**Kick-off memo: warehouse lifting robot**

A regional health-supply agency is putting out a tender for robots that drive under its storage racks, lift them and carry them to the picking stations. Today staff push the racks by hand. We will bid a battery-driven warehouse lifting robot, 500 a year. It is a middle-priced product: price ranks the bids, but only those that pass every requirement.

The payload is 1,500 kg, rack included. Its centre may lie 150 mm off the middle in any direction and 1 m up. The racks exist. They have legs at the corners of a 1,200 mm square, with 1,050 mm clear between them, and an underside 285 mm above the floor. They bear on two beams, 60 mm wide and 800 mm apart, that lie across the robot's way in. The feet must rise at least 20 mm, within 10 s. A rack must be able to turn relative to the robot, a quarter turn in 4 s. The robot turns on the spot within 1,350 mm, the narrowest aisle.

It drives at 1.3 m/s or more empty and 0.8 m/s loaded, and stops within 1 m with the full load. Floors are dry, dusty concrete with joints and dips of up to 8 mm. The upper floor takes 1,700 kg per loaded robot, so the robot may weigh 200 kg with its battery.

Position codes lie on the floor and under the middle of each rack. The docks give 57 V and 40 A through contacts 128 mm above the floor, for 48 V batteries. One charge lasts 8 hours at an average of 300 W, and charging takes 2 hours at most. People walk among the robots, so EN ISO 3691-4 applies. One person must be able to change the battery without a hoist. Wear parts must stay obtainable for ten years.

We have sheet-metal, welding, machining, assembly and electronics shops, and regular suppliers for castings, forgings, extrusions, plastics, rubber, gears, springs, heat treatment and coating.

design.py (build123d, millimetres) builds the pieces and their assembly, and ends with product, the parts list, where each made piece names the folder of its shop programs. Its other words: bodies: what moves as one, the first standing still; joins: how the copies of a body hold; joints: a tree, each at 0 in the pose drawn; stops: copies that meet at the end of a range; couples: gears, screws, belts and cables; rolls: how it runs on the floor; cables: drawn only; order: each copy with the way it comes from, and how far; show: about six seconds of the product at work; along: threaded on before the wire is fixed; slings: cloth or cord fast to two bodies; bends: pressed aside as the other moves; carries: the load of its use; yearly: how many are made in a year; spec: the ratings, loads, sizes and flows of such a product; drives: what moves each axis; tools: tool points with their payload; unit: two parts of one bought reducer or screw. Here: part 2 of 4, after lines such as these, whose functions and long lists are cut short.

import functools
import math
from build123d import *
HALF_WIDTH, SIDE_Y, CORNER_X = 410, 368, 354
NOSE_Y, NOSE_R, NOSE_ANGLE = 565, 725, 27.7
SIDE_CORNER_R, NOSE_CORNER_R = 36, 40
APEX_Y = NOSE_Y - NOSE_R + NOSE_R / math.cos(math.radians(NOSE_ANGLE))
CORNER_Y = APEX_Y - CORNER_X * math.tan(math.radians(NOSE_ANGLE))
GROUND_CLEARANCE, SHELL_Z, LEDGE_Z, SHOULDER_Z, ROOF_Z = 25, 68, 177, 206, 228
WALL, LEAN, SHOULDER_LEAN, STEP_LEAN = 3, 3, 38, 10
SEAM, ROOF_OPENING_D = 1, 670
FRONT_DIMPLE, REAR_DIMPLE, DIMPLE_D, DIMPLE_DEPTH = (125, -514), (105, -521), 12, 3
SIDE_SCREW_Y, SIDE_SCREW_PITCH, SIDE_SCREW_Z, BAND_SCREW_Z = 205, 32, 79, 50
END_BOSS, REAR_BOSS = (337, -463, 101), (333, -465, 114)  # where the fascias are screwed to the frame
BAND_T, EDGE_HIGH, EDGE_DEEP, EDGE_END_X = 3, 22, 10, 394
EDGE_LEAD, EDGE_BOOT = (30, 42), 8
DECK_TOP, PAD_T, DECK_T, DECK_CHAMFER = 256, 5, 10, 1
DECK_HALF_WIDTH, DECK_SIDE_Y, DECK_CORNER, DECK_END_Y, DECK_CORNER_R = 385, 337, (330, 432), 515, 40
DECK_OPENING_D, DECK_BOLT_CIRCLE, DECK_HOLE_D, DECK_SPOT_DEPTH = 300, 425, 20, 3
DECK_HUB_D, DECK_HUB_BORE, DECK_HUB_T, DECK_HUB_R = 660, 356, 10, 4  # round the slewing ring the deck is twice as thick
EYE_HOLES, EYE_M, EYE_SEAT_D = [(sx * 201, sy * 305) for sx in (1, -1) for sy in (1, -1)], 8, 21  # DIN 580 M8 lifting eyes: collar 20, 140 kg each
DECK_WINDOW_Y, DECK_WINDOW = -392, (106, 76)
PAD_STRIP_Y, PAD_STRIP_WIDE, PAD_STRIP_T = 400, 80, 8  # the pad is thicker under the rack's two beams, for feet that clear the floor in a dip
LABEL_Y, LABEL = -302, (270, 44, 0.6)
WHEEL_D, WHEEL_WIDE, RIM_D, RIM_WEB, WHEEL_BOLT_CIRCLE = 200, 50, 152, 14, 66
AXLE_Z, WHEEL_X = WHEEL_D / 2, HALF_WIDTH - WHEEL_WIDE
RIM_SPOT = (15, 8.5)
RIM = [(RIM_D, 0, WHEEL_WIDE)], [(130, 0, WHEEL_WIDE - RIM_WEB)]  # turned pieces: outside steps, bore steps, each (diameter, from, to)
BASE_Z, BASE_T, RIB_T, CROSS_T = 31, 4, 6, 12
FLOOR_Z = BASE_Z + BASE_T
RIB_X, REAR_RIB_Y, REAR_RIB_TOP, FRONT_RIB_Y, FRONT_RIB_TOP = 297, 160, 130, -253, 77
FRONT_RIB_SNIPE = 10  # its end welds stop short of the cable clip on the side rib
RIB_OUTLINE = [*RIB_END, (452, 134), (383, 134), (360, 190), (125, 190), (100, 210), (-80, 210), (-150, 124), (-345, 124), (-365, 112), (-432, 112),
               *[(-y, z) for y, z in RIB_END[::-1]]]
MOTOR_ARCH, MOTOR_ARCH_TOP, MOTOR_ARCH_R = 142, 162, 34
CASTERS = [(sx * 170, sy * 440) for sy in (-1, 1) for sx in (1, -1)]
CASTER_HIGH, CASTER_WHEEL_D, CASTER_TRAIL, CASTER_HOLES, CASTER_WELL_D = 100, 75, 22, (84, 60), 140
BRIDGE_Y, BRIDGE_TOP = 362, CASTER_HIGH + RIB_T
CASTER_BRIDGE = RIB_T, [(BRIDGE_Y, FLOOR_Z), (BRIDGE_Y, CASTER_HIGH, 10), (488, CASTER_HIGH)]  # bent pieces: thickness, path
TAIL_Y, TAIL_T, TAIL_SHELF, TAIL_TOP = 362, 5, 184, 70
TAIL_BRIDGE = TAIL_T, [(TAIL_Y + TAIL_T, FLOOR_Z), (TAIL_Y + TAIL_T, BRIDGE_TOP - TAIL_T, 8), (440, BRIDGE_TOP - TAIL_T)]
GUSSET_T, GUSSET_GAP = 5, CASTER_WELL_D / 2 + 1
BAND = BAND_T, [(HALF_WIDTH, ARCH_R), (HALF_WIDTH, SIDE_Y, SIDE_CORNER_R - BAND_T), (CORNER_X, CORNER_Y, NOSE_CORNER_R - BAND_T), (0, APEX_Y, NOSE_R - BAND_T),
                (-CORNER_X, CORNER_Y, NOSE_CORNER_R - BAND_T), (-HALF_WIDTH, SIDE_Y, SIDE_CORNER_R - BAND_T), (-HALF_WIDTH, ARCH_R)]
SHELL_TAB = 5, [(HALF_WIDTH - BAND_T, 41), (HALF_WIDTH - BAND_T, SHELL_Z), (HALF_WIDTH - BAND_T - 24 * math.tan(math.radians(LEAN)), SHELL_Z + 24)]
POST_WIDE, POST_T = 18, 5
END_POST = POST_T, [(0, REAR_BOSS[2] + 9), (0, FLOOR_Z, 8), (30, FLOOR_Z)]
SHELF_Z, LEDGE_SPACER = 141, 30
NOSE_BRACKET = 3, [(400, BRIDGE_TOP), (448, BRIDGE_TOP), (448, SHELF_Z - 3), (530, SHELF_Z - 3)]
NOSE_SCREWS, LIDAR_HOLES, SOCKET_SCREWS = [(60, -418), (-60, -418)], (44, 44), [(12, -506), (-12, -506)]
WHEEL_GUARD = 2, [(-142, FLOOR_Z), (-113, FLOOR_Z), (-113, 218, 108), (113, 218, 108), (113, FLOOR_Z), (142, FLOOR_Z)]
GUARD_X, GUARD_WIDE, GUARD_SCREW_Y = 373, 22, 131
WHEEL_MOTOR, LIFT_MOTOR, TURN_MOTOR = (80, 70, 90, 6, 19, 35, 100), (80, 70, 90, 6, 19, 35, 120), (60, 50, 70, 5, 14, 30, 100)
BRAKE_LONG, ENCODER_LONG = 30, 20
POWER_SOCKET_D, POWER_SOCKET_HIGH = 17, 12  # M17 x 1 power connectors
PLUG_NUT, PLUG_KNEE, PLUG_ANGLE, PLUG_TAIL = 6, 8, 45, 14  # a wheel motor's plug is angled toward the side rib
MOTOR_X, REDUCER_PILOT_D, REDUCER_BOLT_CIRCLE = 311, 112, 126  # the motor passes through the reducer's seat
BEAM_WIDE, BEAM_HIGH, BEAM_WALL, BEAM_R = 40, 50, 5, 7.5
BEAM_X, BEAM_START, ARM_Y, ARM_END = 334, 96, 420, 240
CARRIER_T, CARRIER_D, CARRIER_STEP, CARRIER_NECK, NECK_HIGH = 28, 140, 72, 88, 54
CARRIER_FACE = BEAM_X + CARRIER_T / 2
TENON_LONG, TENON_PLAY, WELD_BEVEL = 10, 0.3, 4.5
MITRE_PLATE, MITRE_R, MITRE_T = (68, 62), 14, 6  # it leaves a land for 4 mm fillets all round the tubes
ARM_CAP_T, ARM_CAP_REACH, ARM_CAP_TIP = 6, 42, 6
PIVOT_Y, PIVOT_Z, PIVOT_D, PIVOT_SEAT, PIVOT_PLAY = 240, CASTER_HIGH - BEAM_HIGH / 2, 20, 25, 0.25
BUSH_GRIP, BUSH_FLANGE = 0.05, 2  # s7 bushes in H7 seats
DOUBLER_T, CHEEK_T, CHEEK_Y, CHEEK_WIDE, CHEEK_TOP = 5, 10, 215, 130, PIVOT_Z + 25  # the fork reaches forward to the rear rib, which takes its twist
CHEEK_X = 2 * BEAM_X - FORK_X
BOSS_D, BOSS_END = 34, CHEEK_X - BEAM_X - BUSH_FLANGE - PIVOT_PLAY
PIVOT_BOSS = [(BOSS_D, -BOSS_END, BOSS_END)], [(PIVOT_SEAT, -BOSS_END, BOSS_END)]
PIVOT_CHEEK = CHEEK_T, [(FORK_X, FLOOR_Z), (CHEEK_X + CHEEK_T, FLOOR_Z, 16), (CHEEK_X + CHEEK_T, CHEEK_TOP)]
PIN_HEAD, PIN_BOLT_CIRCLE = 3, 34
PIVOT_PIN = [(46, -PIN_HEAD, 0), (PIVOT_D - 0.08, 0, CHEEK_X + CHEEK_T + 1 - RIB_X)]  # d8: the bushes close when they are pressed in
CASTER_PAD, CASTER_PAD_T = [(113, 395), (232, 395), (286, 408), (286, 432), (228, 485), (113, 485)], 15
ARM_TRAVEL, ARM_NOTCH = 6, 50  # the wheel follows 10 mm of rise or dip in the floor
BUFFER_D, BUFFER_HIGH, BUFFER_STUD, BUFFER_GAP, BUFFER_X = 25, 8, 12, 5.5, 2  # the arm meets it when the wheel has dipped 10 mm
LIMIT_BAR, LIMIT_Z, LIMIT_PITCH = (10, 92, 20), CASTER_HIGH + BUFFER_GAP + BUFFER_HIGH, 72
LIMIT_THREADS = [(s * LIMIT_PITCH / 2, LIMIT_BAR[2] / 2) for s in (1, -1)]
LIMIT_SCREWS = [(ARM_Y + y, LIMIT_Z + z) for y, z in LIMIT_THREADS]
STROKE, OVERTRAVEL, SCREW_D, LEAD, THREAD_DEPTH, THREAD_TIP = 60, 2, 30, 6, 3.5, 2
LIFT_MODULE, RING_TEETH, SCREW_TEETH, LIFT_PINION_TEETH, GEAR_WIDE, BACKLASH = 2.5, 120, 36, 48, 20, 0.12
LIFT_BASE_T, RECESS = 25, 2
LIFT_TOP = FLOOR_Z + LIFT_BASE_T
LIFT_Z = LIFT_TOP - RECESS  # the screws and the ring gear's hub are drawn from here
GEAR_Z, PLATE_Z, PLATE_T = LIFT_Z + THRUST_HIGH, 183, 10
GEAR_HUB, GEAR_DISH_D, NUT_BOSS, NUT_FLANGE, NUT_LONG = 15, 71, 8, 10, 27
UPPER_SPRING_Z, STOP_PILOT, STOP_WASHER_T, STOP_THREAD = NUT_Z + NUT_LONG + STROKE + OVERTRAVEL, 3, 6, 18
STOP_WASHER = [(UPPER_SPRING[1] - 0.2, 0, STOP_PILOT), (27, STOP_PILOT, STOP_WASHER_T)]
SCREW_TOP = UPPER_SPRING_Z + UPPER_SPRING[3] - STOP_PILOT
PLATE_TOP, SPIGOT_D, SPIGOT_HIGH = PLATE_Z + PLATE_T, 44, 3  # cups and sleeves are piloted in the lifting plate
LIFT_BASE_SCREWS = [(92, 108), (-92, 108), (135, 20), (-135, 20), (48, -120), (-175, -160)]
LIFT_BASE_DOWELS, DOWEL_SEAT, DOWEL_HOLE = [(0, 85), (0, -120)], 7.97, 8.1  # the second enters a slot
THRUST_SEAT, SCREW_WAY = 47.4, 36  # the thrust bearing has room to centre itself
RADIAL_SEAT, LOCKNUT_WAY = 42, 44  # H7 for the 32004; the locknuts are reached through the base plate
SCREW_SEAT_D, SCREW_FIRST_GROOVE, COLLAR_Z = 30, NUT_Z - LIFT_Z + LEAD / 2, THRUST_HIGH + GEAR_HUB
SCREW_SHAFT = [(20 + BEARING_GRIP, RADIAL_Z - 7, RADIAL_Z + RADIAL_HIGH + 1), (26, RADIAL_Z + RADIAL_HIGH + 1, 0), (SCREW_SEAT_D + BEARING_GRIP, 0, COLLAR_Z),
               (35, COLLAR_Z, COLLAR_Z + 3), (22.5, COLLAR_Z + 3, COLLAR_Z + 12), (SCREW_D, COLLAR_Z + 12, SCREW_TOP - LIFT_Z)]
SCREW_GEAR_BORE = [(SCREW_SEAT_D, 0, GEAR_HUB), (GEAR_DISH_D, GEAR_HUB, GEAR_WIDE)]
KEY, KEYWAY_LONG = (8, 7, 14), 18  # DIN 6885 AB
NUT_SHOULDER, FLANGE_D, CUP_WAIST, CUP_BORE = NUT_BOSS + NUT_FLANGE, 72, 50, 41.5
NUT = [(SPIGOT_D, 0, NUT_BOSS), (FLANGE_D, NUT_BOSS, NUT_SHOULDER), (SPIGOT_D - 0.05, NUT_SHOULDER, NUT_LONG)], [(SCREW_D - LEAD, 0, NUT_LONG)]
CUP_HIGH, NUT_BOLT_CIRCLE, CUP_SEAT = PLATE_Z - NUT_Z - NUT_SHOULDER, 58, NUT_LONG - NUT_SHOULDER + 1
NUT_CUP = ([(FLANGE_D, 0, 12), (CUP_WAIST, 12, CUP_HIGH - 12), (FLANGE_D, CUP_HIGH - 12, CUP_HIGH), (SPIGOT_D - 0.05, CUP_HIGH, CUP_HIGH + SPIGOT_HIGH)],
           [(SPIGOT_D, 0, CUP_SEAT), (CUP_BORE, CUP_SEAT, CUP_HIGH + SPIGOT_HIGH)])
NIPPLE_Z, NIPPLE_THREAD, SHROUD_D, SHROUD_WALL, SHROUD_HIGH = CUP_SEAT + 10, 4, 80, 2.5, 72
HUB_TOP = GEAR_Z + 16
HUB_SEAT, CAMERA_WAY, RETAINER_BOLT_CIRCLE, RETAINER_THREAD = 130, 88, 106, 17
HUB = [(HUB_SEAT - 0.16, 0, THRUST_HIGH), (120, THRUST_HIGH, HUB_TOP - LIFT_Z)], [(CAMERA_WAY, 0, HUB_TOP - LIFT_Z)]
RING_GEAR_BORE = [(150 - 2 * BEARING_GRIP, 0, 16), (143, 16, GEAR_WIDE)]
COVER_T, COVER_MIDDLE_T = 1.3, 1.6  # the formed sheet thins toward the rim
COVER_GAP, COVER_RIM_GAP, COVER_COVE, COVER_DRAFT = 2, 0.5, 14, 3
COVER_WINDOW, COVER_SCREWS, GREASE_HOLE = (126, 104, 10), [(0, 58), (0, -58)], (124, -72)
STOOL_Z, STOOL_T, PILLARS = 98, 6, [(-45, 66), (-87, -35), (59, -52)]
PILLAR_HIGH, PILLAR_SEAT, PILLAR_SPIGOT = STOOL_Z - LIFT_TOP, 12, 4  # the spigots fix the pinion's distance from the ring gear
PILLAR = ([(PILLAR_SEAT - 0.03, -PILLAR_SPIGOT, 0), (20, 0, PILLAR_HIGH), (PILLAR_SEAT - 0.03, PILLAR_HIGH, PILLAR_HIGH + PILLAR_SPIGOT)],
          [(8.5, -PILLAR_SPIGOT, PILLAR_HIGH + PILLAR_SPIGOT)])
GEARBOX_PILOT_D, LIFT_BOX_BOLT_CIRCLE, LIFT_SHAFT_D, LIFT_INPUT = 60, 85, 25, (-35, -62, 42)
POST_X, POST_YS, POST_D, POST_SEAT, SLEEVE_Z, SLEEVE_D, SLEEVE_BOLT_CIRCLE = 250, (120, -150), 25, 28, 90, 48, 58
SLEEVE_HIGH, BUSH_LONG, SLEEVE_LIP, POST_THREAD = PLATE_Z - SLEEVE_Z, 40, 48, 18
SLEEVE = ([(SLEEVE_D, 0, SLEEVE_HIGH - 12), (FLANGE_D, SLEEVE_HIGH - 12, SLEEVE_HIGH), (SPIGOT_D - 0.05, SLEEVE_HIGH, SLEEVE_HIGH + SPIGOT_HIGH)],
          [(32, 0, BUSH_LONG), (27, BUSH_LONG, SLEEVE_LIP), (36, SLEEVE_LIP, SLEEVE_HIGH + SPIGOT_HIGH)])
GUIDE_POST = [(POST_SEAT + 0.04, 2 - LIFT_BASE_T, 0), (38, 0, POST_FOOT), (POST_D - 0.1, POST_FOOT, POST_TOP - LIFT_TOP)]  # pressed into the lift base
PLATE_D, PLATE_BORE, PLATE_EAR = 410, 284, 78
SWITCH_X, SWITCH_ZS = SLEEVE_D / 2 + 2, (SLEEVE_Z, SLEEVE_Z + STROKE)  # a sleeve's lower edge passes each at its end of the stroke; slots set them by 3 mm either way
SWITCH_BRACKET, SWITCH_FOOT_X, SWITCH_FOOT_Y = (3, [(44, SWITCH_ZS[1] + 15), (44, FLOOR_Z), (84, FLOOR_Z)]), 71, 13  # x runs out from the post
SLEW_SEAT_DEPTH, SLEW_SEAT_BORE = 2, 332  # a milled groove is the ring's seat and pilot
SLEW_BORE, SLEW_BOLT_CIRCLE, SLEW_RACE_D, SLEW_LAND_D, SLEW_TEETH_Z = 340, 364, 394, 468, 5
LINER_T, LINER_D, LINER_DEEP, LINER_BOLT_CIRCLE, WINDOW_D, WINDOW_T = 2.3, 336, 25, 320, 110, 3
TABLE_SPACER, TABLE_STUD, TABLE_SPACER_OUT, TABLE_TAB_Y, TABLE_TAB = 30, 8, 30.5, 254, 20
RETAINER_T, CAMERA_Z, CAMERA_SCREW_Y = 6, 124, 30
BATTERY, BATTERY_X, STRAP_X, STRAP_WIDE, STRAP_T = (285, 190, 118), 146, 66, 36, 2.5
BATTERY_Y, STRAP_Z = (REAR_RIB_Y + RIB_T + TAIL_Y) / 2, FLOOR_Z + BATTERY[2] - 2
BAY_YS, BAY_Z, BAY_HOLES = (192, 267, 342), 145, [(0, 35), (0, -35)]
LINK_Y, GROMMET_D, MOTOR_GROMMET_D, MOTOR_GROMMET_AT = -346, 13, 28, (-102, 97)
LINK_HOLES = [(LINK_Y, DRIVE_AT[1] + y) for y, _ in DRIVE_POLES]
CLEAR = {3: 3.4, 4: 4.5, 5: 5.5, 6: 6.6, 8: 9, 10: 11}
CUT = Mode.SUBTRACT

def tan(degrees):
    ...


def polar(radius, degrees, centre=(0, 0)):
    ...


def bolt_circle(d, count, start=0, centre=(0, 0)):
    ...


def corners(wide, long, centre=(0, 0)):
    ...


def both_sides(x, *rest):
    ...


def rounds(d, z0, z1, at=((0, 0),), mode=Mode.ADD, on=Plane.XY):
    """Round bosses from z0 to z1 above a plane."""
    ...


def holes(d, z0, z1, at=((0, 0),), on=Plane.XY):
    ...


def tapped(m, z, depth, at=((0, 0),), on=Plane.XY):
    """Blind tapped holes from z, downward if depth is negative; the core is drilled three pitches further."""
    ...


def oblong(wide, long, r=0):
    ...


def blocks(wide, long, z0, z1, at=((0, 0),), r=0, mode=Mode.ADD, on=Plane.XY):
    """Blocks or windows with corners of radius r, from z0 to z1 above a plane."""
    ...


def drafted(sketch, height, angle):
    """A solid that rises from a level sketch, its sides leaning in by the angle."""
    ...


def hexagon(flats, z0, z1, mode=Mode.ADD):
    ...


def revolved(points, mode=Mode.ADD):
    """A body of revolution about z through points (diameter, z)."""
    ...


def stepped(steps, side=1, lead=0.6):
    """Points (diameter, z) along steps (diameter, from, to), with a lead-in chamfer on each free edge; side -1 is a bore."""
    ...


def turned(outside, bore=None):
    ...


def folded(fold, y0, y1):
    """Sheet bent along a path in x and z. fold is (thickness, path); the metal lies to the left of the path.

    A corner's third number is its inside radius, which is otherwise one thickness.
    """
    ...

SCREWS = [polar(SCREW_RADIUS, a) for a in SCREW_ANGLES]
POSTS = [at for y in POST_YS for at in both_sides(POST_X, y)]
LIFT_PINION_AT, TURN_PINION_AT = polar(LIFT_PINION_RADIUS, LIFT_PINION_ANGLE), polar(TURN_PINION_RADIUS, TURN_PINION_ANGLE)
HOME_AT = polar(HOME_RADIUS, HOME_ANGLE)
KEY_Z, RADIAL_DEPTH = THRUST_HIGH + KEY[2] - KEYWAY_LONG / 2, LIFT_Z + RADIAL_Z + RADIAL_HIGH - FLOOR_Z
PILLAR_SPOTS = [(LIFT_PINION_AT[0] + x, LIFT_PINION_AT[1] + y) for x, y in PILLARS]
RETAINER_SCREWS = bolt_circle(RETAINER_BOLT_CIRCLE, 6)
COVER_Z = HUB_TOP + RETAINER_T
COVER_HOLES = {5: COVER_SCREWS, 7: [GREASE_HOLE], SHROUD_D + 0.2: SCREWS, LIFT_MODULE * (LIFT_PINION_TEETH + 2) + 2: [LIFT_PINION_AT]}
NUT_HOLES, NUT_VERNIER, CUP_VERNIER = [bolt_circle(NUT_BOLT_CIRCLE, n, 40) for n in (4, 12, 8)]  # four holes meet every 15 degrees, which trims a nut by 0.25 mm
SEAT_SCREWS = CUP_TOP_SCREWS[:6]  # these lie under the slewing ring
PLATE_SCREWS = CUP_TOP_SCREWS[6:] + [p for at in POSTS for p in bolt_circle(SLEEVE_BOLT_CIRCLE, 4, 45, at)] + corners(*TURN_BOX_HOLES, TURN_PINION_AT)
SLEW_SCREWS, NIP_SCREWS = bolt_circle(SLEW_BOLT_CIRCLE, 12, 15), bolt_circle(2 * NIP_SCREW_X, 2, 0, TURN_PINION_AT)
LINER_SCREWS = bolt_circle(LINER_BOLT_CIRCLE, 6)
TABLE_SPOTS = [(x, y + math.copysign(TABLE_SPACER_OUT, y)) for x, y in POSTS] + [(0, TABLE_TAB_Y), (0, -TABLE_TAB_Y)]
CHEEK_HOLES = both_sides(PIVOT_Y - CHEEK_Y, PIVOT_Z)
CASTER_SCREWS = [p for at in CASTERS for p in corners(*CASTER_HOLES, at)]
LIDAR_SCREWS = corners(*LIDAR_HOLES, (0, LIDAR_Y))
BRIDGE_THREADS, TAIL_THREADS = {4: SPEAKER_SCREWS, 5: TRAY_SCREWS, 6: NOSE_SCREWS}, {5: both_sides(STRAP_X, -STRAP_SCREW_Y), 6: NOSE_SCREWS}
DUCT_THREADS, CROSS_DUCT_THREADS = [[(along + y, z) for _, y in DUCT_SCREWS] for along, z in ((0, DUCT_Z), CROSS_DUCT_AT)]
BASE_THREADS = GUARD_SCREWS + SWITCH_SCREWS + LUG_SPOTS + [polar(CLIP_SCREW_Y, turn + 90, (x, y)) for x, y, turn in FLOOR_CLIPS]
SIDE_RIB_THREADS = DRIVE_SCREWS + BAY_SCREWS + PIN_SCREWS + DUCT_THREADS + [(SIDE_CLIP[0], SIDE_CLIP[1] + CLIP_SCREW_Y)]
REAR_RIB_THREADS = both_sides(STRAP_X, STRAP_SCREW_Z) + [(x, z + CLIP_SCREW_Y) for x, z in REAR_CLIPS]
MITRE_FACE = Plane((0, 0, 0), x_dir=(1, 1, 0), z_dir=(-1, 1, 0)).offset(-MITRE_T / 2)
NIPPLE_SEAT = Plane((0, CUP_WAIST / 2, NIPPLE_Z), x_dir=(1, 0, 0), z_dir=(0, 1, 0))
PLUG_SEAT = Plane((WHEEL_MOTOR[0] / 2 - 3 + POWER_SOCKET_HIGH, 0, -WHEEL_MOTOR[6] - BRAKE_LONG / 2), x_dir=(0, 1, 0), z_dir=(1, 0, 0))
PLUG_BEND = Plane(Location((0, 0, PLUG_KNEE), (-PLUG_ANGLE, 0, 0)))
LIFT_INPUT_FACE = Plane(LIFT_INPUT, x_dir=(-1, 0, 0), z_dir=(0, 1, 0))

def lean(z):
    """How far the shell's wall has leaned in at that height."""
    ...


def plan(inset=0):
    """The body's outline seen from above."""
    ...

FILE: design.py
def make_service_port():
    with BuildPart() as port:
        revolved([(0, -24), (16, -24), (16, -12), (19, -12), (19, 0), (27, 0), (27, 2), (25, 3), (16, 3), (16, 12), (0, 12)])
    return port.part


def make_port_cap():
    with BuildPart() as cap:
        revolved([(16, 3), (21, 3), (21, 15), (18, 17), (0, 17), (0, 12), (16, 12)])
        blocks(7, 14, 14, 16, [(0, -14.5)], 1)  # the loop of its tether
    return cap.part


def make_power_button():
    with BuildPart() as button:
        revolved([(0, -12), (12, -12), (12, 0), (16, 0), (16, 1), (13, 2.5), (10.4, 2.5), (10.4, 1.8), (9.6, 1.8), (9.6, 3), (0, 3)])
    return button.part


def make_safety_edge():
    """A rubber switch strip round one end, tapered at both ends; a moulded boot takes its lead through the band."""
    half = [(EDGE_END_X, -SIDE_Y + 10), (EDGE_END_X, -SIDE_Y - (HALF_WIDTH - EDGE_END_X) * (CORNER_Y - SIDE_Y) / (HALF_WIDTH - CORNER_X)), (CORNER_X, -CORNER_Y)]
    with BuildPart() as edge:
        with BuildLine(Plane.XY.offset(EDGE_HIGH / 2)) as path:
            FilletPolyline(*half, (0, -APEX_Y), *[(-x, y) for x, y in half[::-1]], radius=[50, NOSE_CORNER_R, NOSE_R, NOSE_CORNER_R, 50])
        with BuildSketch(Plane.XZ.offset(SIDE_Y - 10)):
            with Locations((EDGE_END_X, EDGE_HIGH / 2)):
                RectangleRounded(2 * EDGE_DEEP, EDGE_HIGH, 7)
        sweep(path=path.wire())
        extrude(Pos(0, 0, -1) * plan(), EDGE_HIGH + 2, dir=(0, 0, 1), mode=CUT)
        rounds(6.8, NOSE_Y - EDGE_BOOT, NOSE_Y + 1, [(EDGE_LEAD[0], EDGE_LEAD[1] - GROUND_CLEARANCE)], on=Plane.XZ)
    return edge.part


# ================================================================ deck
def deck_outline(inset=0):
    x, y = DECK_CORNER
    with BuildSketch() as outline:
        with BuildLine():
            for s in (1, -1):
                Polyline((s * x, -y), (s * DECK_HALF_WIDTH, -DECK_SIDE_Y), (s * DECK_HALF_WIDTH, DECK_SIDE_Y), (s * x, y))
                ThreePointArc((x, s * y), (0, s * DECK_END_Y), (-x, s * y))
        make_face()
        fillet(outline.vertices(), DECK_CORNER_R)
        if inset:
            offset(amount=-inset)
        Circle(DECK_OPENING_D / 2 + inset, mode=CUT)
    return outline.sketch


def make_deck_pad():
    """Rubber sheet, with strips vulcanised on where the rack's beams bear; the front strip leaves the rating plate free."""
    top = PAD_T + PAD_STRIP_T
    with BuildPart() as pad:
        extrude(deck_outline(DECK_CHAMFER), top, dir=(0, 0, 1))
        blocks(2 * DECK_HALF_WIDTH, 2 * PAD_STRIP_Y - PAD_STRIP_WIDE, PAD_T, top, mode=CUT)
        blocks(2 * DECK_HALF_WIDTH, 100, PAD_T, top, [(0, s * (PAD_STRIP_Y + PAD_STRIP_WIDE / 2 + 50)) for s in (1, -1)], mode=CUT)
        blocks(DECK_WINDOW[0] + 10, PAD_STRIP_WIDE + 10, PAD_T, top, [(0, -PAD_STRIP_Y)], mode=CUT)
        holes(DECK_HOLE_D, 0, PAD_T, bolt_circle(DECK_BOLT_CIRCLE, 8))
        holes(EYE_SEAT_D, 0, PAD_T, EYE_HOLES)
        blocks(*DECK_WINDOW, 0, PAD_T, [(0, DECK_WINDOW_Y)], 3, CUT)
    return pad.part


def make_rating_plate():
    """Lies in the pad's window."""
    with BuildPart() as plate:
        blocks(DECK_WINDOW[0] - 4, DECK_WINDOW[1] - 4, 0, 0.8, r=3)
    return plate.part


def make_label_strip():
    with BuildPart() as strip:
        blocks(*LABEL[:2], 0, LABEL[2], r=2)
    return strip.part


def make_label_tab():
    """A pull tab of amber tape that curls up from the end of the label."""
    with BuildPart() as tab:
        folded((0.5, [(-12, 0), (7, 0, 3), (7, 11, 4), (-6, 8)]), -14, 14)
    return tab.part


def make_eye_plug():
    with BuildPart() as plug:
        revolved([(0, -DECK_T), (EYE_M, -DECK_T), (EYE_M, 0), (20, 0), (20, 4.2), (19, 4.8), (0, 4.8)])
        hexagon(6, 1, 5, CUT)
    return plug.part


def make_deck():
    """1500 kg on two beams 800 apart bend its ends down by 4 mm, at 75 MPa."""
    with BuildPart() as deck:
        extrude(deck_outline(), DECK_T, dir=(0, 0, 1))
        chamfer(deck.faces().filter_by(Plane.XY).edges(), DECK_CHAMFER)
        rounds(DECK_HUB_D, -DECK_HUB_T, 0)
        holes(DECK_HUB_BORE, -DECK_HUB_T, 0)
        hub_edges = deck.edges().filter_by(GeomType.CIRCLE).filter_by(lambda e: abs(2 * e.radius - DECK_HUB_D) < 0.01)
        fillet(hub_edges.sort_by(Axis.Z)[-1], DECK_HUB_R)
        holes(DECK_HOLE_D, -DECK_HUB_T, 0, [HOME_AT])  # the home switch finds this hole
        holes(CLEAR[10], -DECK_HUB_T, DECK_T, bolt_circle(DECK_BOLT_CIRCLE, 8))
        holes(DECK_HOLE_D, DECK_T - DECK_SPOT_DEPTH, DECK_T, bolt_circle(DECK_BOLT_CIRCLE, 8))
        holes(EYE_M, 0, DECK_T, EYE_HOLES)
    return deck.part


# ================================================================ frame
def make_base_plate():
    with BuildPart() as plate:
        extrude(plan(BAND_T), BASE_T, dir=(0, 0, 1))
        blocks(120, 200, 0, BASE_T, both_sides(WHEEL_X + 52, 0), 8, CUT)  # wheels
        blocks(100, 150, 0, BASE_T, both_sides(BEAM_X + 27, 0), 12, CUT)  # carriers
        holes(CASTER_WELL_D, 0, BASE_T, CASTERS)
        holes(WINDOW_D + 2, 0, BASE_T)  # floor camera
        blocks(220, 124, 0, BASE_T, both_sides(BATTERY_X, BATTERY_Y), 20, CUT)  # closed by the batteries
        holes(LOCKNUT_WAY, 0, BASE_T, SCREWS)
        holes(CLEAR[8], 0, BASE_T, LIFT_BASE_SCREWS + POSTS)
        holes(DOWEL_HOLE, 0, BASE_T, LIFT_BASE_DOWELS[:1])
        with BuildSketch():
            with Locations(LIFT_BASE_DOWELS[1]):
                SlotOverall(12, DOWEL_HOLE + 0.1, rotation=90)
        extrude(amount=BASE_T, mode=CUT)
        holes(5, 0, BASE_T, BASE_THREADS)
    return plate.part


def make_floor_plug():
    """Closes the base plate under a lift screw's bearings; z = 0 is the plate's underside."""
    with BuildPart() as plug:
        turned([(LOCKNUT_WAY + 6, -3.5, 0), (LOCKNUT_WAY, 0, BASE_T - 0.5)])
        holes(LOCKNUT_WAY - 5, -2, BASE_T)
    return plug.part


def make_side_rib():
    """Drawn flat: x runs along the robot, y is the height."""
    with BuildPart() as rib:
        with BuildSketch():
            Polygon(*RIB_OUTLINE, align=None)
        extrude(amount=RIB_T)
        blocks(MOTOR_ARCH, MOTOR_ARCH_TOP, 0, RIB_T, [(0, MOTOR_ARCH_TOP / 2)], MOTOR_ARCH_R, CUT)
        blocks(ARM_NOTCH, 2 * (BEAM_HIGH + ARM_TRAVEL), 0, RIB_T, [(ARM_Y, CASTER_HIGH)], 4, CUT)  # its floor is the rocker's lower stop
        blocks(66, 36, 0, RIB_T, [(323, PIVOT_Z)], 18, CUT)
        blocks(110, 40, 0, RIB_T, [(290, BAY_Z)], 20, CUT)
        holes(GROMMET_D, 0, RIB_T, LINK_HOLES)
        holes(MOTOR_GROMMET_D, 0, RIB_T, [MOTOR_GROMMET_AT])
        holes(PIVOT_D, 0, RIB_T, [(PIVOT_Y, PIVOT_Z)])
        holes(CLEAR[8], 0, RIB_T, LIMIT_SCREWS)
        holes(5, 0, RIB_T, SIDE_RIB_THREADS)
    return rib.part


def make_rear_rib():
    with BuildPart() as rib:
        blocks(2 * RIB_X, REAR_RIB_TOP - FLOOR_Z, 0, RIB_T, [(0, (FLOOR_Z + REAR_RIB_TOP) / 2)])
        blocks(80, 36, 0, RIB_T, both_sides(55, 74) + both_sides(175, 74), 18, CUT)
        holes(5, 0, RIB_T, REAR_RIB_THREADS)
    return rib.part


def make_front_rib():
    with BuildPart() as rib:
        blocks(2 * RIB_X, FRONT_RIB_TOP - FLOOR_Z, 0, CROSS_T, [(0, (FLOOR_Z + FRONT_RIB_TOP) / 2)])
        chamfer(rib.edges().filter_by(Axis.Z).group_by(Axis.Y)[-1], FRONT_RIB_SNIPE)
    return rib.part


def outward(points):
    """Places at the front, as seen by a bent piece whose x runs out toward the nose."""
    return [(-y, x) for x, y in points]


def make_caster_bridge():
    with BuildPart() as bridge:
        folded(CASTER_BRIDGE, -RIB_X, RIB_X)
        blocks(60, 94, CASTER_HIGH, BRIDGE_TOP, [(498, RIB_X), (498, -RIB_X)], 10, CUT)
        blocks(90, 182, CASTER_HIGH, BRIDGE_TOP, [(494, 0)], 20, CUT)
        holes(CLEAR[10], CASTER_HIGH, BRIDGE_TOP, outward(CASTER_SCREWS[:8]))
        for m, spots in BRIDGE_THREADS.items():
            holes(m, CASTER_HIGH, BRIDGE_TOP, outward(spots))
        holes(5, BRIDGE_Y - RIB_T, BRIDGE_Y, CROSS_DUCT_THREADS, Plane.YZ)
    return bridge.part


def make_tail_bridge():
    """Closes the battery bay; between the rockers its shelf takes the battery straps and the charging socket's bracket."""
    with BuildPart() as bridge:
        folded(TAIL_BRIDGE, -RIB_X, RIB_X)
        blocks(200, 2 * RIB_X - TAIL_SHELF, TAIL_TOP, BRIDGE_TOP, [(ARM_Y, RIB_X), (ARM_Y, -RIB_X)], mode=CUT)
        for m, spots in TAIL_THREADS.items():
            holes(m, CASTER_HIGH, BRIDGE_TOP, outward(spots))
    return bridge.part


def make_caster_gusset():
    """Stands on each side of a caster and ties the bridge's shelf to the base plate; drawn flat."""
    (web, _), (_, _, bend), (edge, _) = CASTER_BRIDGE[1]
    with BuildPart() as gusset:
        with BuildSketch():
            Polygon((web, FLOOR_Z), (edge, FLOOR_Z), (edge, CASTER_HIGH), (web + bend, CASTER_HIGH), (web, CASTER_HIGH - bend), align=None)
        extrude(amount=GUSSET_T)
    return gusset.part


def band(front):
    """Side skirts and end band in one rolled strip: y is the height, z runs toward the nose."""
    with BuildPart() as strip:
        folded(BAND, GROUND_CLEARANCE, SHELL_Z - SEAM / 2)
        holes(7, 500, 600, [EDGE_LEAD])  # the safety edge's lead
        if front:
            holes(CLEAR[5], -HALF_WIDTH, HALF_WIDTH, [(BAND_SCREW_Z, SIDE_SCREW_Y + s * SIDE_SCREW_PITCH / 2) for s in (1, -1)], Plane.YZ)
    return strip.part


def make_front_band():
    return band(True)


def make_rear_band():
    return band(False)


def side_wall():
    """The outside of the shell at the side screws."""
    return Plane((HALF_WIDTH - lean(SIDE_SCREW_Z), 0, SIDE_SCREW_Z), x_dir=(0, 1, 0), z_dir=(1, 0, tan(LEAN)))


def make_shell_tab():
    with BuildPart() as tab:
        folded(SHELL_TAB, -28, 28)
        holes(5, -10, 0, both_sides(SIDE_SCREW_PITCH / 2, 0), side_wall())
        holes(5, HALF_WIDTH - 10, HALF_WIDTH, both_sides(SIDE_SCREW_PITCH / 2, BAND_SCREW_Z), Plane.YZ)
    return tab.part


def make_end_post():
    with BuildPart() as post:
        folded(END_POST, -POST_WIDE / 2, POST_WIDE / 2)
        holes(CLEAR[5], 0, POST_T, [(0, END_BOSS[2]), (0, REAR_BOSS[2])], Plane.YZ)  # oversize, to set the fascia after welding
    return post.part


def make_nose_bracket():
    """Carries the lidar at the front, the charging socket at the rear, and the ledge at both ends."""
    with BuildPart() as bracket:
        folded(NOSE_BRACKET, -138, 138)
        blocks(190, 130, CASTER_HIGH, SHELF_Z, [(400, 140), (400, -140)], 10, CUT)
        holes(CLEAR[6], CASTER_HIGH, SHELF_Z, outward(NOSE_SCREWS))
        holes(CLEAR[3], CASTER_HIGH, SHELF_Z, outward(LIDAR_SCREWS))
        holes(CLEAR[4], CASTER_HIGH, SHELF_Z, outward(SOCKET_SCREWS))
        holes(CLEAR[5], CASTER_HIGH, SHELF_Z, outward(both_sides(*FRONT_DIMPLE) + both_sides(*REAR_DIMPLE)))
    return bracket.part


def make_wheel_guard():
    with BuildPart() as guard:
        folded(WHEEL_GUARD, -GUARD_WIDE / 2, GUARD_WIDE / 2)
        holes(6, FLOOR_Z, FLOOR_Z + 2, both_sides(GUARD_SCREW_Y, 0))
    return guard.part


def make_caster_plate():
    with BuildPart() as plate:
        blocks(106, 82, CASTER_HIGH - 5, CASTER_HIGH, r=10)
        revolved([(0, 82), (40, 82), (40, 86), (24, 86), (24, 90), (62, 90), (62, CASTER_HIGH - 5), (0, CASTER_HIGH - 5)])
        holes(CLEAR[10], 90, CASTER_HIGH, corners(*CASTER_HOLES))
    return plate.part


def make_caster_fork():
    """Swivel race, one web between the twin wheels, and the axle."""
    axle = (CASTER_TRAIL, CASTER_WHEEL_D / 2)
    with BuildPart() as fork:
        revolved([(0, 78), (62, 78), (62, 89.96), (24.1, 89.96), (24.1, 86.05), (40.1, 86.05), (40.1, 81.9), (0, 81.9)])
        with BuildSketch(Plane.YZ):
            Polygon((-26, 78), (CASTER_TRAIL - 14, 24), (CASTER_TRAIL + 15, 24), (28, 78), align=None)
        extrude(amount=4.5, both=True)
        rounds(14.92, -28, 28, [axle], on=Plane.YZ)
        for x in (-30, 27):
            rounds(24, x, x + 3, [axle], on=Plane.YZ)
    return fork.part


def make_caster_wheel():
    with BuildPart() as wheel:
        revolved([(15, -11.1), (58, -11.1), (58, 11.1), (15, 11.1)])
    return wheel.part


def make_caster_tyre():
    with BuildPart() as tyre:
        revolved([(58, -11), (CASTER_WHEEL_D - 4, -11), (CASTER_WHEEL_D, -9), (CASTER_WHEEL_D, 9), (CASTER_WHEEL_D - 4, 11), (58, 11)])
    return tyre.part


# ================================================================ servo motors: z = 0 is the flange, the shaft points to +z
def key_size(shaft_d):
    """Width of the DIN 6885 key for a shaft, and how far it stands out."""
    return (5, 2) if shaft_d <= 17 else (6, 2.5) if shaft_d <= 22 else (8, 3)


def shaft_key(shaft_d, z0, z1):
    wide, proud = key_size(shaft_d)
    blocks(shaft_d / 2 + proud, wide, z0, z1, [(shaft_d / 4 + proud / 2, 0)])


def keyed_bore(shaft_d, z0, z1):
    wide, proud = key_size(shaft_d)
    holes(shaft_d, z0, z1)
    blocks(shaft_d / 2 + proud + 0.3, wide, z0, z1, [((shaft_d / 2 + proud + 0.3) / 2, 0)], mode=CUT)


def socket(d, z0, z1, at=((0, 0),), on=Plane.XY):
    """Round sockets with a recess and a keyway for their plugs."""
    rounds(d, z0, z1, at, on=on)
    holes(d - 3, z1 - 1.5, z1, at, on)
    blocks(2, 3, z1 - 1.5, z1, [(x, y + d / 2 - 1) for x, y in at], mode=CUT, on=on)


def motor_stator(motor):
    flange, pilot, circle, m, shaft, _, long = motor
    with BuildPart() as stator:
        blocks(flange, flange, -long, 0, r=5)
        blocks(22, 22, -long, -10, corners(circle * 0.707 + 10, circle * 0.707 + 10), 5, CUT)
        rounds(pilot - 0.04, 0, 3)
        holes(CLEAR[m], -10, 0, bolt_circle(circle, 4, 45))
        holes(flange * 0.55, 12 - long, -14)
        holes(shaft + 1.06, -long, 3)
        if motor != WHEEL_MOTOR:
            socket(POWER_SOCKET_D, flange / 2 - 1, flange / 2 + POWER_SOCKET_HIGH, [(0, 22 - long)], Plane.YZ)  # power and brake
    return stator.part


def motor_rotor(motor):
    flange, _, _, _, shaft, shaft_long, long = motor
    with BuildPart() as rotor:
        turned([(10, -long - BRAKE_LONG - 10, -long), (shaft + 1, -long, 12.1 - long), (flange * 0.55 - 1, 12.1 - long, -14.1), (shaft + 1, -14.1, 3), (shaft, 3, shaft_long)])
        shaft_key(shaft, 9, shaft_long - 3)
    return rotor.part


def motor_brake(motor):
    with BuildPart() as brake:
        turned([(motor[0] - 6, -motor[6] - BRAKE_LONG, -motor[6])], [(10.2, -motor[6] - BRAKE_LONG, -motor[6] - 2), (24, -motor[6] - 2, -motor[6])])
        if motor == WHEEL_MOTOR:
            socket(POWER_SOCKET_D, -POWER_SOCKET_HIGH - 2, 0, on=PLUG_SEAT)  # power and brake
    return brake.part


def make_motor_plug():
    """Coupling nut, knee and cable gland; z = 0 is the socket's face."""
    with BuildPart() as plug:
        turned([(22, -PLUG_NUT, 2), (17, 2, PLUG_KNEE)])
        with Locations(PLUG_BEND.origin):
            Sphere(9.5)
        rounds(16, 0, PLUG_TAIL, on=PLUG_BEND)
        holes(POWER_SOCKET_D, -PLUG_NUT, 0)
    return plug.part


def motor_encoder(motor):
    top = -motor[6] - BRAKE_LONG
    with BuildPart() as encoder:
        turned([(52, top - ENCODER_LONG, top)])
        holes(10.2, top - 12, top)
        socket(12, 20, 36, [(0, top - ENCODER_LONG / 2)], Plane.YZ)
    return encoder.part


def motor_seat(motor, sleeve_long, on=Plane.XY):
    """A gearbox's input face: pilot, tapped holes, and the bore for its input sleeve."""
    _, pilot, circle, m, shaft, _, _ = motor
    holes(pilot, 0, 3.5, on=on)
    holes(shaft + 7, 0, 5, on=on)
    holes(shaft + 12.08, 4.9, sleeve_long + 0.1, on=on)
    holes(m, 0, 14, bolt_circle(circle, 4, 45), on)


def input_sleeve(motor, long):
    with BuildPart() as sleeve:
        turned([(motor[4] + 12, 5, long)])
        keyed_bore(motor[4], 5, motor[5] + 1)
    return sleeve.part


# ================================================================ rockers and wheel units: z runs along the axle
def carrier_outline():
    middle, r = PIVOT_Z - AXLE_Z, CARRIER_D / 2
    with BuildSketch() as outline:
        Circle(r)
        Polygon(polar(r, -77), (CARRIER_NECK, middle - NECK_HIGH / 2), (CARRIER_NECK, middle + NECK_HIGH / 2), polar(r, 38), align=None)
    return outline.sketch


def beam_section(inset=0):
    return oblong(BEAM_HIGH - 2 * inset, BEAM_WIDE - 2 * inset, BEAM_R - inset)


def make_wheel_carrier():
    """The rocker's head, drawn about the axle: a ring for the reducer, and a neck that ends in the beam's own section.

    Its tenon fills the beam's bore and backs a butt weld all round, which bears 28 MPa with 1500 kg.
    """
    joint = Plane.YZ.shift_origin((0, PIVOT_Z - AXLE_Z, 0)).offset(BEAM_START)
    with BuildPart() as carrier:
        extrude(carrier_outline(), BEAM_WIDE / 2, both=True)
        for side in (1, -1):
            blocks(2 * CARRIER_STEP, 2 * CARRIER_STEP, side * CARRIER_T / 2, side * BEAM_WIDE / 2, mode=CUT)
        extrude(joint * beam_section(), CARRIER_NECK - BEAM_START)
        chamfer(carrier.edges().group_by(Axis.X)[-1], WELD_BEVEL)
        extrude(joint * beam_section(BEAM_WALL + TENON_PLAY), TENON_LONG)
        chamfer(carrier.edges().group_by(Axis.X)[-1], 1)
        revolved([(0, -CARRIER_T / 2), *stepped([(REDUCER_PILOT_D, -CARRIER_T / 2, CARRIER_T / 2)], -1), (0, CARRIER_T / 2)], CUT)
        holes(CLEAR[6], -CARRIER_T / 2, CARRIER_T / 2, bolt_circle(REDUCER_BOLT_CIRCLE, 6))
    return carrier.part


def mitred_tube(long):
    """Rectangular tube along y, from a square end at -long to the mitre plate at the origin."""
    blocks(BEAM_WIDE, BEAM_HIGH, -BEAM_WIDE, long, r=BEAM_R, on=Plane.XZ)
    blocks(BEAM_WIDE - 2 * BEAM_WALL, BEAM_HIGH - 2 * BEAM_WALL, -BEAM_WIDE, long, r=BEAM_R - BEAM_WALL, mode=CUT, on=Plane.XZ)
    split(bisect_by=MITRE_FACE, keep=Keep.BOTTOM)


def make_rocker_beam():
    with BuildPart() as beam:
        mitred_tube(ARM_Y - BEAM_START)
        holes(BOSS_D + 0.2, -BEAM_WIDE, BEAM_WIDE, [(PIVOT_Y - ARM_Y, 0)], Plane.YZ)
    return beam.part


def make_rocker_arm():
    with BuildPart() as arm:
        mitred_tube(BEAM_X - ARM_END - ARM_CAP_T)
    return arm.part


def make_mitre_plate():
    """Welded between beam and arm, it keeps both tubes square where the arm's bending turns into the beam's torsion."""
    with BuildPart() as plate:
        blocks(*MITRE_PLATE, 0, MITRE_T, r=MITRE_R)
    return plate.part


def make_arm_cap():
    """Closes the arm, and reaches back under the caster pad as a gusset, which takes the pull of its overhang."""
    side, top = BEAM_WIDE / 2, BEAM_HIGH / 2
    with BuildPart() as cap:
        with BuildSketch() as outline:
            Polygon((-side, top), (-side, -top), (side, -top), (ARM_CAP_REACH, top - ARM_CAP_TIP), (ARM_CAP_REACH, top), align=None)
            fillet(outline.vertices().group_by(Axis.Y)[0], BEAM_R)
        extrude(amount=ARM_CAP_T)
    return cap.part


def make_caster_pad():
    with BuildPart() as pad:
        with BuildSketch() as outline:
            Polygon(*CASTER_PAD, align=None)
            fillet(outline.vertices(), 8)
        extrude(amount=CASTER_PAD_T)
        holes(10, 0, CASTER_PAD_T, CASTER_SCREWS[8:12])
    return pad.part


def make_pivot_boss():
    with BuildPart() as boss:
        turned(*PIVOT_BOSS)
    return boss.part


def make_pivot_bush():
    """z = 0 is the underside of its flange."""
    with BuildPart() as body:
        turned([(PIVOT_SEAT + BUSH_GRIP, -20, 0), (32, 0, BUSH_FLANGE)], [(PIVOT_D, -20, BUSH_FLANGE)])
    return body.part


def make_pivot_pin():
    with BuildPart() as pin:
        turned(PIVOT_PIN)
        holes(CLEAR[5], -PIN_HEAD, 0, bolt_circle(PIN_BOLT_CIRCLE, 2))
    return pin.part

def make_pivot_cheek():
    """With the side rib it makes the fork for a rocker; of its two holes, one serves on the left and one on the right."""
    with BuildPart() as cheek:
        folded(PIVOT_CHEEK, -CHEEK_WIDE / 2, CHEEK_WIDE / 2)
        holes(PIVOT_D, CHEEK_X, CHEEK_X + CHEEK_T, CHEEK_HOLES, Plane.YZ)
    return cheek.part


def make_pivot_doubler():
    """Stiffens the side rib inside the fork, against the side forces of wheel and caster; drawn flat."""
    with BuildPart() as doubler:
        blocks(CHEEK_WIDE, CHEEK_TOP - FLOOR_Z, 0, DOUBLER_T, [(CHEEK_Y, (FLOOR_Z + CHEEK_TOP) / 2)])
        holes(PIVOT_D, 0, DOUBLER_T, [(PIVOT_Y, PIVOT_Z)])
    return doubler.part


def make_limit_bar():
    """Closes the side rib's notch over the rocker's arm, and carries its buffer; x = 0 lies on the rib."""
    thick, long, high = LIMIT_BAR
    with BuildPart() as bar:
        blocks(thick, long, 0, high, [(thick / 2, 0)], 2)
        rounds(BUFFER_D + 3, 0, high, [(BUFFER_X, 0)])
        holes(6, 0, high, [(BUFFER_X, 0)])
        holes(8, 0, thick, LIMIT_THREADS, Plane.YZ)
    return bar.part


def make_limit_buffer():
    """z = 0 lies on the limit bar."""
    with BuildPart() as buffer:
        turned([(BUFFER_D, -BUFFER_HIGH, 0), (6, 0, BUFFER_STUD)])
    return buffer.part


def make_wheel_reducer():
    flange = CARRIER_FACE - MOTOR_X
    with BuildPart() as case:
        turned([(100, 0, flange - 12), (REDUCER_PILOT_D - 0.04, flange - 12, flange), (138, flange, flange + 10), (84, flange + 10, 60), (100, 60, 72)])
        motor_seat(WHEEL_MOTOR, 72)
        holes(6, flange, flange + 10, bolt_circle(REDUCER_BOLT_CIRCLE, 6))
    return case.part


def make_wheel_reducer_hub():
    back, face = WHEEL_X - MOTOR_X - 1, HALF_WIDTH - RIM_WEB - MOTOR_X
    with BuildPart() as hub:
        turned([(RIM[1][0][0] - 0.05, back, face)])
        holes(84.08, back, 60)
        holes(100.08, 59.9, 72.2)
        holes(8, face - 12, face, bolt_circle(WHEEL_BOLT_CIRCLE, 6, 30))
    return hub.part


def make_wheel_rim():
    outside, bore = RIM
    with BuildPart() as rim:
        revolved([*stepped(outside), (0, WHEEL_WIDE), (0, bore[0][2]), (bore[0][0], bore[0][2]), *stepped(bore, -1)[1::-1]])
        holes(CLEAR[8], 0, WHEEL_WIDE, bolt_circle(WHEEL_BOLT_CIRCLE, 6, 30))
        holes(RIM_SPOT[0], WHEEL_WIDE - RIM_SPOT[1], WHEEL_WIDE, bolt_circle(WHEEL_BOLT_CIRCLE, 6, 30))
    return rim.part


def make_wheel_tread():
    half = [(RIM_D, 0.6), (WHEEL_D - 18, 0.6), (WHEEL_D - 3, 4), (WHEEL_D, 7)]
    with BuildPart() as tread:
        revolved(half + [(d, WHEEL_WIDE - z) for d, z in half[::-1]])
    return tread.part


def ring(bore, outside, z0, z1):
    with BuildPart() as body:
        revolved([(bore, z0), (outside, z0), (outside, z1), (bore, z1)])
    return body.part


def bush(bore, outside, long):
    with BuildPart() as body:
        turned([(outside + BUSH_GRIP, 0, long)], [(bore, 0, long)])
    return body.part


# ================================================================ lift
def gear_outline(module, teeth):
    """Involute teeth of 20 degrees, with one tooth on +x."""
    pitch = module * teeth / 2
    base, tip, root = pitch * math.cos(math.radians(20)), pitch + module, pitch - 1.25 * module

    def involute(r):
        angle = math.acos(min(base / r, 1))
        return math.tan(angle) - angle

    def flank(r, middle, side):
        return polar(r, middle + side * math.degrees((math.pi * module / 2 - BACKLASH) / (2 * pitch) + involute(pitch) - involute(r)))

    start, step = max(base, root), 360 / teeth
    with BuildLine() as tooth:
        for side in (1, -1):
            ThreePointArc(*[flank(r, 0, side) for r in (start, (start + tip) / 2, tip)])
            if start > root:
                Line(flank(root, 0, side), flank(start, 0, side))
        Line(flank(tip, 0, -1), flank(tip, 0, 1))
        Line(flank(root, 0, 1), flank(root, step, -1))
    return Face(Wire([edge.rotate(Axis.Z, k * step) for k in range(teeth) for edge in tooth.edges()]))


def keyed_gear(module, teeth, wide, bore, steps=None):
    with BuildPart() as gear:
        extrude(gear_outline(module, teeth), wide, dir=(0, 0, 1))
        revolved([(0, 0), *stepped(steps or [(bore, 0, wide)], -1), (0, wide)], CUT)
        keyed_bore(bore, 0, wide)
    return gear.part


def make_screw_gear():
    """The lower stop spring lies in its dish."""
    return keyed_gear(LIFT_MODULE, SCREW_TEETH, GEAR_WIDE, SCREW_SEAT_D, SCREW_GEAR_BORE)


def make_lift_pinion():
    return keyed_gear(LIFT_MODULE, LIFT_PINION_TEETH, GEAR_WIDE, LIFT_SHAFT_D)


def ring_gear_windows():
    with BuildSketch() as windows:
        with PolarLocations(110, 10):
            Circle(26)
    return windows.sketch


def make_ring_gear():
    with BuildPart() as gear:
        extrude(gear_outline(LIFT_MODULE, RING_TEETH), GEAR_WIDE, dir=(0, 0, 1))
        revolved([(0, 0), *stepped(RING_GEAR_BORE, -1)[:-2], (RING_GEAR_BORE[1][0], GEAR_WIDE), (0, GEAR_WIDE)], CUT)
        extrude(ring_gear_windows(), GEAR_WIDE, mode=CUT)
    return gear.part


def make_ring_hub():
    with BuildPart() as hub:
        turned(*HUB)
        holes(CLEAR[5], 0, HUB_TOP - LIFT_Z, RETAINER_SCREWS)
    return hub.part


def make_bearing_retainer():
    with BuildPart() as retainer:
        rounds(130, 0, RETAINER_T)
        holes(CAMERA_WAY, 0, RETAINER_T)
        holes(CLEAR[5], 0, RETAINER_T, RETAINER_SCREWS)
        holes(4, 0, RETAINER_T, COVER_SCREWS)
    return retainer.part


def countersunk(m, z, at):
    """Clearance holes with ISO 10642 countersinks in the face at z."""
    with Locations(*[(x, y, z) for x, y in at]):
        CounterSinkHole(CLEAR[m] / 2, 1.12 * m, counter_sink_angle=90)


def lift_base_outline():
    with BuildSketch() as outline:
        side = [(280, -178), (280, -124), (158, -62), (158, 38), (280, 92), (280, 150)]
        Polygon((-226, -178), (-226, -246), (52, -246), (56, -140), (150, -140), (225, -178), *side, *[(-x, y) for x, y in side[::-1]], align=None)
        fillet(outline.vertices(), 20)
    return outline.sketch


def make_lift_base():
    """Thick enough to keep the thrust bearings and the guide posts square under the load."""
    with BuildPart() as base:
        extrude(lift_base_outline(), LIFT_BASE_T, dir=(0, 0, 1))
        holes(CAMERA_WAY, 0, LIFT_BASE_T)
        holes(HUB_SEAT, LIFT_BASE_T - RECESS, LIFT_BASE_T)
        holes(SCREW_WAY, 0, LIFT_BASE_T, SCREWS)
        holes(THRUST_SEAT, LIFT_BASE_T - RECESS, LIFT_BASE_T, SCREWS)
        holes(RADIAL_SEAT, 0, RADIAL_DEPTH, SCREWS)
        holes(POST_SEAT, 0, LIFT_BASE_T, POSTS)
        for level, d in ((0, RADIAL_SEAT), (-1, POST_SEAT)):
            chamfer([e for e in base.edges().filter_by(GeomType.CIRCLE).group_by(Axis.Z)[level] if abs(2 * e.radius - d) < 0.01], 0.6)
        holes(PILLAR_SEAT, LIFT_BASE_T - PILLAR_SPIGOT - 1, LIFT_BASE_T, PILLAR_SPOTS)
        holes(8, 0, LIFT_BASE_T, LIFT_BASE_SCREWS + PILLAR_SPOTS)
        holes(DOWEL_SEAT, 0, LIFT_BASE_T, LIFT_BASE_DOWELS)
        tapped(5, LIFT_BASE_T, -RETAINER_THREAD, RETAINER_SCREWS)
    return base.part


def trapezoidal_groove(root_r, way, first, turns):
    """Cuts an ISO 2904 thread; way is 1 in a screw and -1 in a nut."""
    deep = THREAD_DEPTH + 0.3
    mouth = THREAD_TIP / 2 + deep * tan(15)
    with BuildSketch(Plane.XZ) as section:
        Polygon((root_r, -THREAD_TIP / 2), (root_r + way * deep, -mouth), (root_r + way * deep, mouth), (root_r, THREAD_TIP / 2), align=None)
    turn = Solid.sweep(section.sketch.face(), Edge.make_helix(LEAD, LEAD, root_r), is_frenet=True)
    for k in range(turns):
        add(Pos(0, 0, first + k * LEAD) * turn, mode=CUT)


def make_lift_screw():
    with BuildPart() as screw:
        turned(SCREW_SHAFT)
        trapezoidal_groove(SCREW_D / 2 - THREAD_DEPTH, 1, SCREW_FIRST_GROOVE, 16)
        with BuildSketch(Plane.YZ.offset(SCREW_SEAT_D / 2 - 4)):
            with Locations((0, KEY_Z)):
                SlotOverall(KEYWAY_LONG, KEY[0], rotation=90)
        extrude(amount=4, mode=CUT)
        top = SCREW_TOP - LIFT_Z
        tapped(10, top, -STOP_THREAD)
        revolved([(0, top - CLEAR[10] / 2), (CLEAR[10], top), (0, top)], CUT)
    return screw.part


def make_lift_nut():
    with BuildPart() as nut:
        turned(*NUT)
        trapezoidal_groove(NUT[1][0][0] / 2 + THREAD_DEPTH, -1, -LEAD, 7)
        holes(CLEAR[6], NUT_BOSS, NUT_SHOULDER, NUT_VERNIER)
    return nut.part


def make_nut_cup():
    """Carries the lifting plate on a nut. Its bore above the nut is the thread's grease pot, filled with the lift 45 mm up."""
    lower, (waist, low, high), *upper = NUT_CUP[0]
    bore = [*stepped(NUT_CUP[1], -1)[:-2], (CUP_BORE, CUP_HIGH + SPIGOT_HIGH)]
    with BuildPart() as cup:
        revolved([*stepped([lower])[:2], (FLANGE_D, low), (waist, low), (waist, high), (FLANGE_D, high), *stepped(upper)[2:], *bore[::-1]])
        holes(6, 0, low, CUP_VERNIER)
        holes(6, high, CUP_HIGH, NUT_HOLES)
        holes(6, -10, 0, on=NIPPLE_SEAT)
    return cup.part


def make_grease_nipple():
    with BuildPart() as nipple:
        revolved([(0, -NIPPLE_THREAD), (6, -NIPPLE_THREAD), (6, 3), (4.4, 5), (4.4, 6.5), (6.5, 7.5), (6.5, 8.5), (4, 10), (0, 10)])
        hexagon(7, 0, 3)
    return nipple.part


def make_screw_shroud():
    """Stands in the gear cover; the nut rises inside it, so that the thread is never bare."""
    return ring(SHROUD_D - 2 * SHROUD_WALL, SHROUD_D, 0, SHROUD_HIGH)


def make_gear_key():
    """Drawn about the middle of its keyway; the square end stands on the thrust bearing."""
    with BuildPart() as key:
        with BuildSketch(Plane.YZ):
            SlotOverall(KEYWAY_LONG, KEY[0], rotation=90)
        extrude(amount=KEY[1])
        split(bisect_by=Plane.XY.offset(KEYWAY_LONG / 2 - KEY[2]))
    return key.part


def make_locknut():
    with BuildPart() as nut:
        revolved([(20, -6), (32, -6), (32, -1.7), (26, 0), (20, 0)])
        for angle in (0, 90):
            blocks(4, 4, -6, 0, both_sides(16, 0), mode=CUT, on=Plane.XY.rotated((0, 0, angle)))
    return nut.part


def gear_cover_form(grow, bottom):
    """The room that the lift's five gears turn in, as a solid."""
    with BuildSketch() as lobes:
        for teeth, spots in ((RING_TEETH, [(0, 0)]), (SCREW_TEETH, SCREWS), (LIFT_PINION_TEETH, [LIFT_PINION_AT])):
            with Locations(*spots):
                Circle(LIFT_MODULE * (teeth + 2) / 2 + COVER_GAP + COVER_COVE)
        offset(amount=grow + (COVER_Z - bottom) * tan(COVER_DRAFT) - COVER_COVE)
    with BuildPart() as form:
        add(drafted(Pos(0, 0, bottom) * lobes.sketch, COVER_Z + grow - bottom, COVER_DRAFT))
        fillet(form.edges().group_by(Axis.Z)[-1], COVER_GAP + grow)
    return form.part


def make_gear_cover():
    """The gearbox stool closes the hole through which the pinion goes in."""
    with BuildPart() as cover:
        add(gear_cover_form(COVER_T, LIFT_TOP + COVER_RIM_GAP))
        add(gear_cover_form(0, LIFT_TOP - 1), mode=CUT)
        blocks(*COVER_WINDOW[:2], COVER_Z, COVER_Z + COVER_T, r=COVER_WINDOW[2], mode=CUT)
        for d, spots in COVER_HOLES.items():
            holes(d, COVER_Z - 1, COVER_Z + COVER_T, spots)
    return cover.part


def make_gearbox_stool():
    with BuildPart() as stool:
        with BuildSketch() as outline:
            Polygon((73, -66), (71, -30), (52, 50), (-56, 86), (-102, -44), (-50, -66), align=None)
            fillet(outline.vertices(), 12)
        extrude(amount=STOOL_T)
        holes(GEARBOX_PILOT_D, 0, STOOL_T)
        holes(PILLAR_SEAT, 0, STOOL_T, PILLARS)
        holes(CLEAR[8], 0, STOOL_T, bolt_circle(LIFT_BOX_BOLT_CIRCLE, 4, 45))
    return stool.part


def make_stool_pillar():
    with BuildPart() as pillar:
        turned(*PILLAR)
    return pillar.part


def make_lift_gearbox():
    """z = 0 is the face on the stool; the output shaft points down."""
    with BuildPart() as case:
        blocks(100, 100, 0, 72, r=14)
        blocks(80, 50, 2, 82, [(LIFT_INPUT[0], LIFT_INPUT[1] + 25)])
        turned([(GEARBOX_PILOT_D - 0.03, -5, 1)])
        holes(30.08, -5, 16)
        holes(80.4, 14.9, 26.6)
        holes(8, 0, 13, bolt_circle(LIFT_BOX_BOLT_CIRCLE, 4, 45))
        motor_seat(LIFT_MOTOR, 56, LIFT_INPUT_FACE)
    return case.part


def make_lift_gearbox_output():
    end = GEAR_Z - STOOL_Z - STOOL_T
    with BuildPart() as shaft:
        turned([(LIFT_SHAFT_D, end + 0.5, end + GEAR_WIDE), (30, end + GEAR_WIDE, 15), (80, 15, 26.3)])
        shaft_key(LIFT_SHAFT_D, end + 2, end + GEAR_WIDE - 1)
        holes(8, end, end + 18)
    return shaft.part


def make_end_washer():
    """Holds a pinion on its shaft."""
    return ring(CLEAR[8], 34, 0, 3)


def make_stop_washer():
    """Holds the upper stop spring on the end of a lift screw."""
    with BuildPart() as washer:
        revolved([(0, 0), *stepped(STOP_WASHER)[:-2], (STOP_WASHER[1][0], STOP_WASHER_T), (0, STOP_WASHER_T)])
        countersunk(10, STOP_WASHER_T, [(0, 0)])
    return washer.part


def disc_spring(outside, bore, t, high):
    """It stands on its outer edge."""
    with BuildPart() as spring:
        revolved([(bore, high - t), (outside, 0), (outside, t), (bore, high)])
    return spring.part


def make_guide_post():
    with BuildPart() as post:
        turned(GUIDE_POST)
        tapped(8, GUIDE_POST[0][1], POST_THREAD)
    return post.part


def make_guide_sleeve():
    with BuildPart() as sleeve:
        turned(*SLEEVE)
        holes(6, SLEEVE_HIGH - 12, SLEEVE_HIGH, bolt_circle(SLEEVE_BOLT_CIRCLE, 4, 45))
    return sleeve.part


def lifting_plate_blank(stock=0):
    """A ring with ears for the nuts, the guides, the table cover and the turn gearbox; stock is left in the holes that are bored."""
    with BuildSketch() as outline:
        Circle(PLATE_D / 2)
        for x, y in SCREWS + POSTS:
            with Locations((x / 2, y / 2)):
                SlotCenterToCenter(math.hypot(x, y), PLATE_EAR, rotation=math.degrees(math.atan2(y, x)))
        SlotCenterToCenter(2 * TABLE_TAB_Y, TABLE_TAB, rotation=90)
        with Locations(TURN_PINION_AT):
            RectangleRounded(98, 98, 14)
        Polygon(SCREWS[0], (TURN_PINION_AT[0] - 35, TURN_PINION_AT[1] - 35), (TURN_PINION_AT[0] + 40, TURN_PINION_AT[1] - 10), POSTS[2], (0, 0), align=None)
        for d, spots in ((PLATE_BORE, [(0, 0)]), (SPIGOT_D - stock, SCREWS + POSTS), (GEARBOX_PILOT_D - stock, [TURN_PINION_AT]), (12.5, [HOME_AT])):
            with Locations(*spots):
                Circle(d / 2, mode=CUT)
    return outline.sketch


def make_lifting_plate():
    with BuildPart() as plate:
        extrude(lifting_plate_blank(), PLATE_T, dir=(0, 0, 1))
        add(ring(SLEW_SEAT_BORE, SLEW_RACE_D + 0.08, PLATE_T - SLEW_SEAT_DEPTH, PLATE_T), mode=CUT)
        countersunk(6, PLATE_T - SLEW_SEAT_DEPTH, SEAT_SCREWS)
        countersunk(6, PLATE_T, PLATE_SCREWS)
        holes(8, 0, PLATE_T, SLEW_SCREWS)
        holes(5, 0, PLATE_T, TABLE_SPOTS)
        holes(4, 0, PLATE_T, LINER_SCREWS + NIP_SCREWS)
    return plate.part


def make_switch_bracket():
    with BuildPart() as bracket:
        folded(SWITCH_BRACKET, -21, 21)
        blocks(12.4, 18, SWITCH_X, SWITCH_FOOT_X, [(0, z) for z in SWITCH_ZS], 6, CUT, Plane.YZ)
        holes(CLEAR[5], FLOOR_Z, FLOOR_Z + 3, [(SWITCH_FOOT_X, SWITCH_FOOT_Y), (SWITCH_FOOT_X, -SWITCH_FOOT_Y)])
    return bracket.part


def make_proximity_switch():
    """z = 0 is the sensing face."""
    with BuildPart() as switch:
        turned([(8, -62, -58), (12, -58, -2), (10.5, -2, 0)])
    return switch.part


# ================================================================ deck turn
def slew_race(gap):
    return [(SLEW_RACE_D + gap, 14), (SLEW_RACE_D + 12 + gap, 20), (SLEW_RACE_D + gap, 26)]
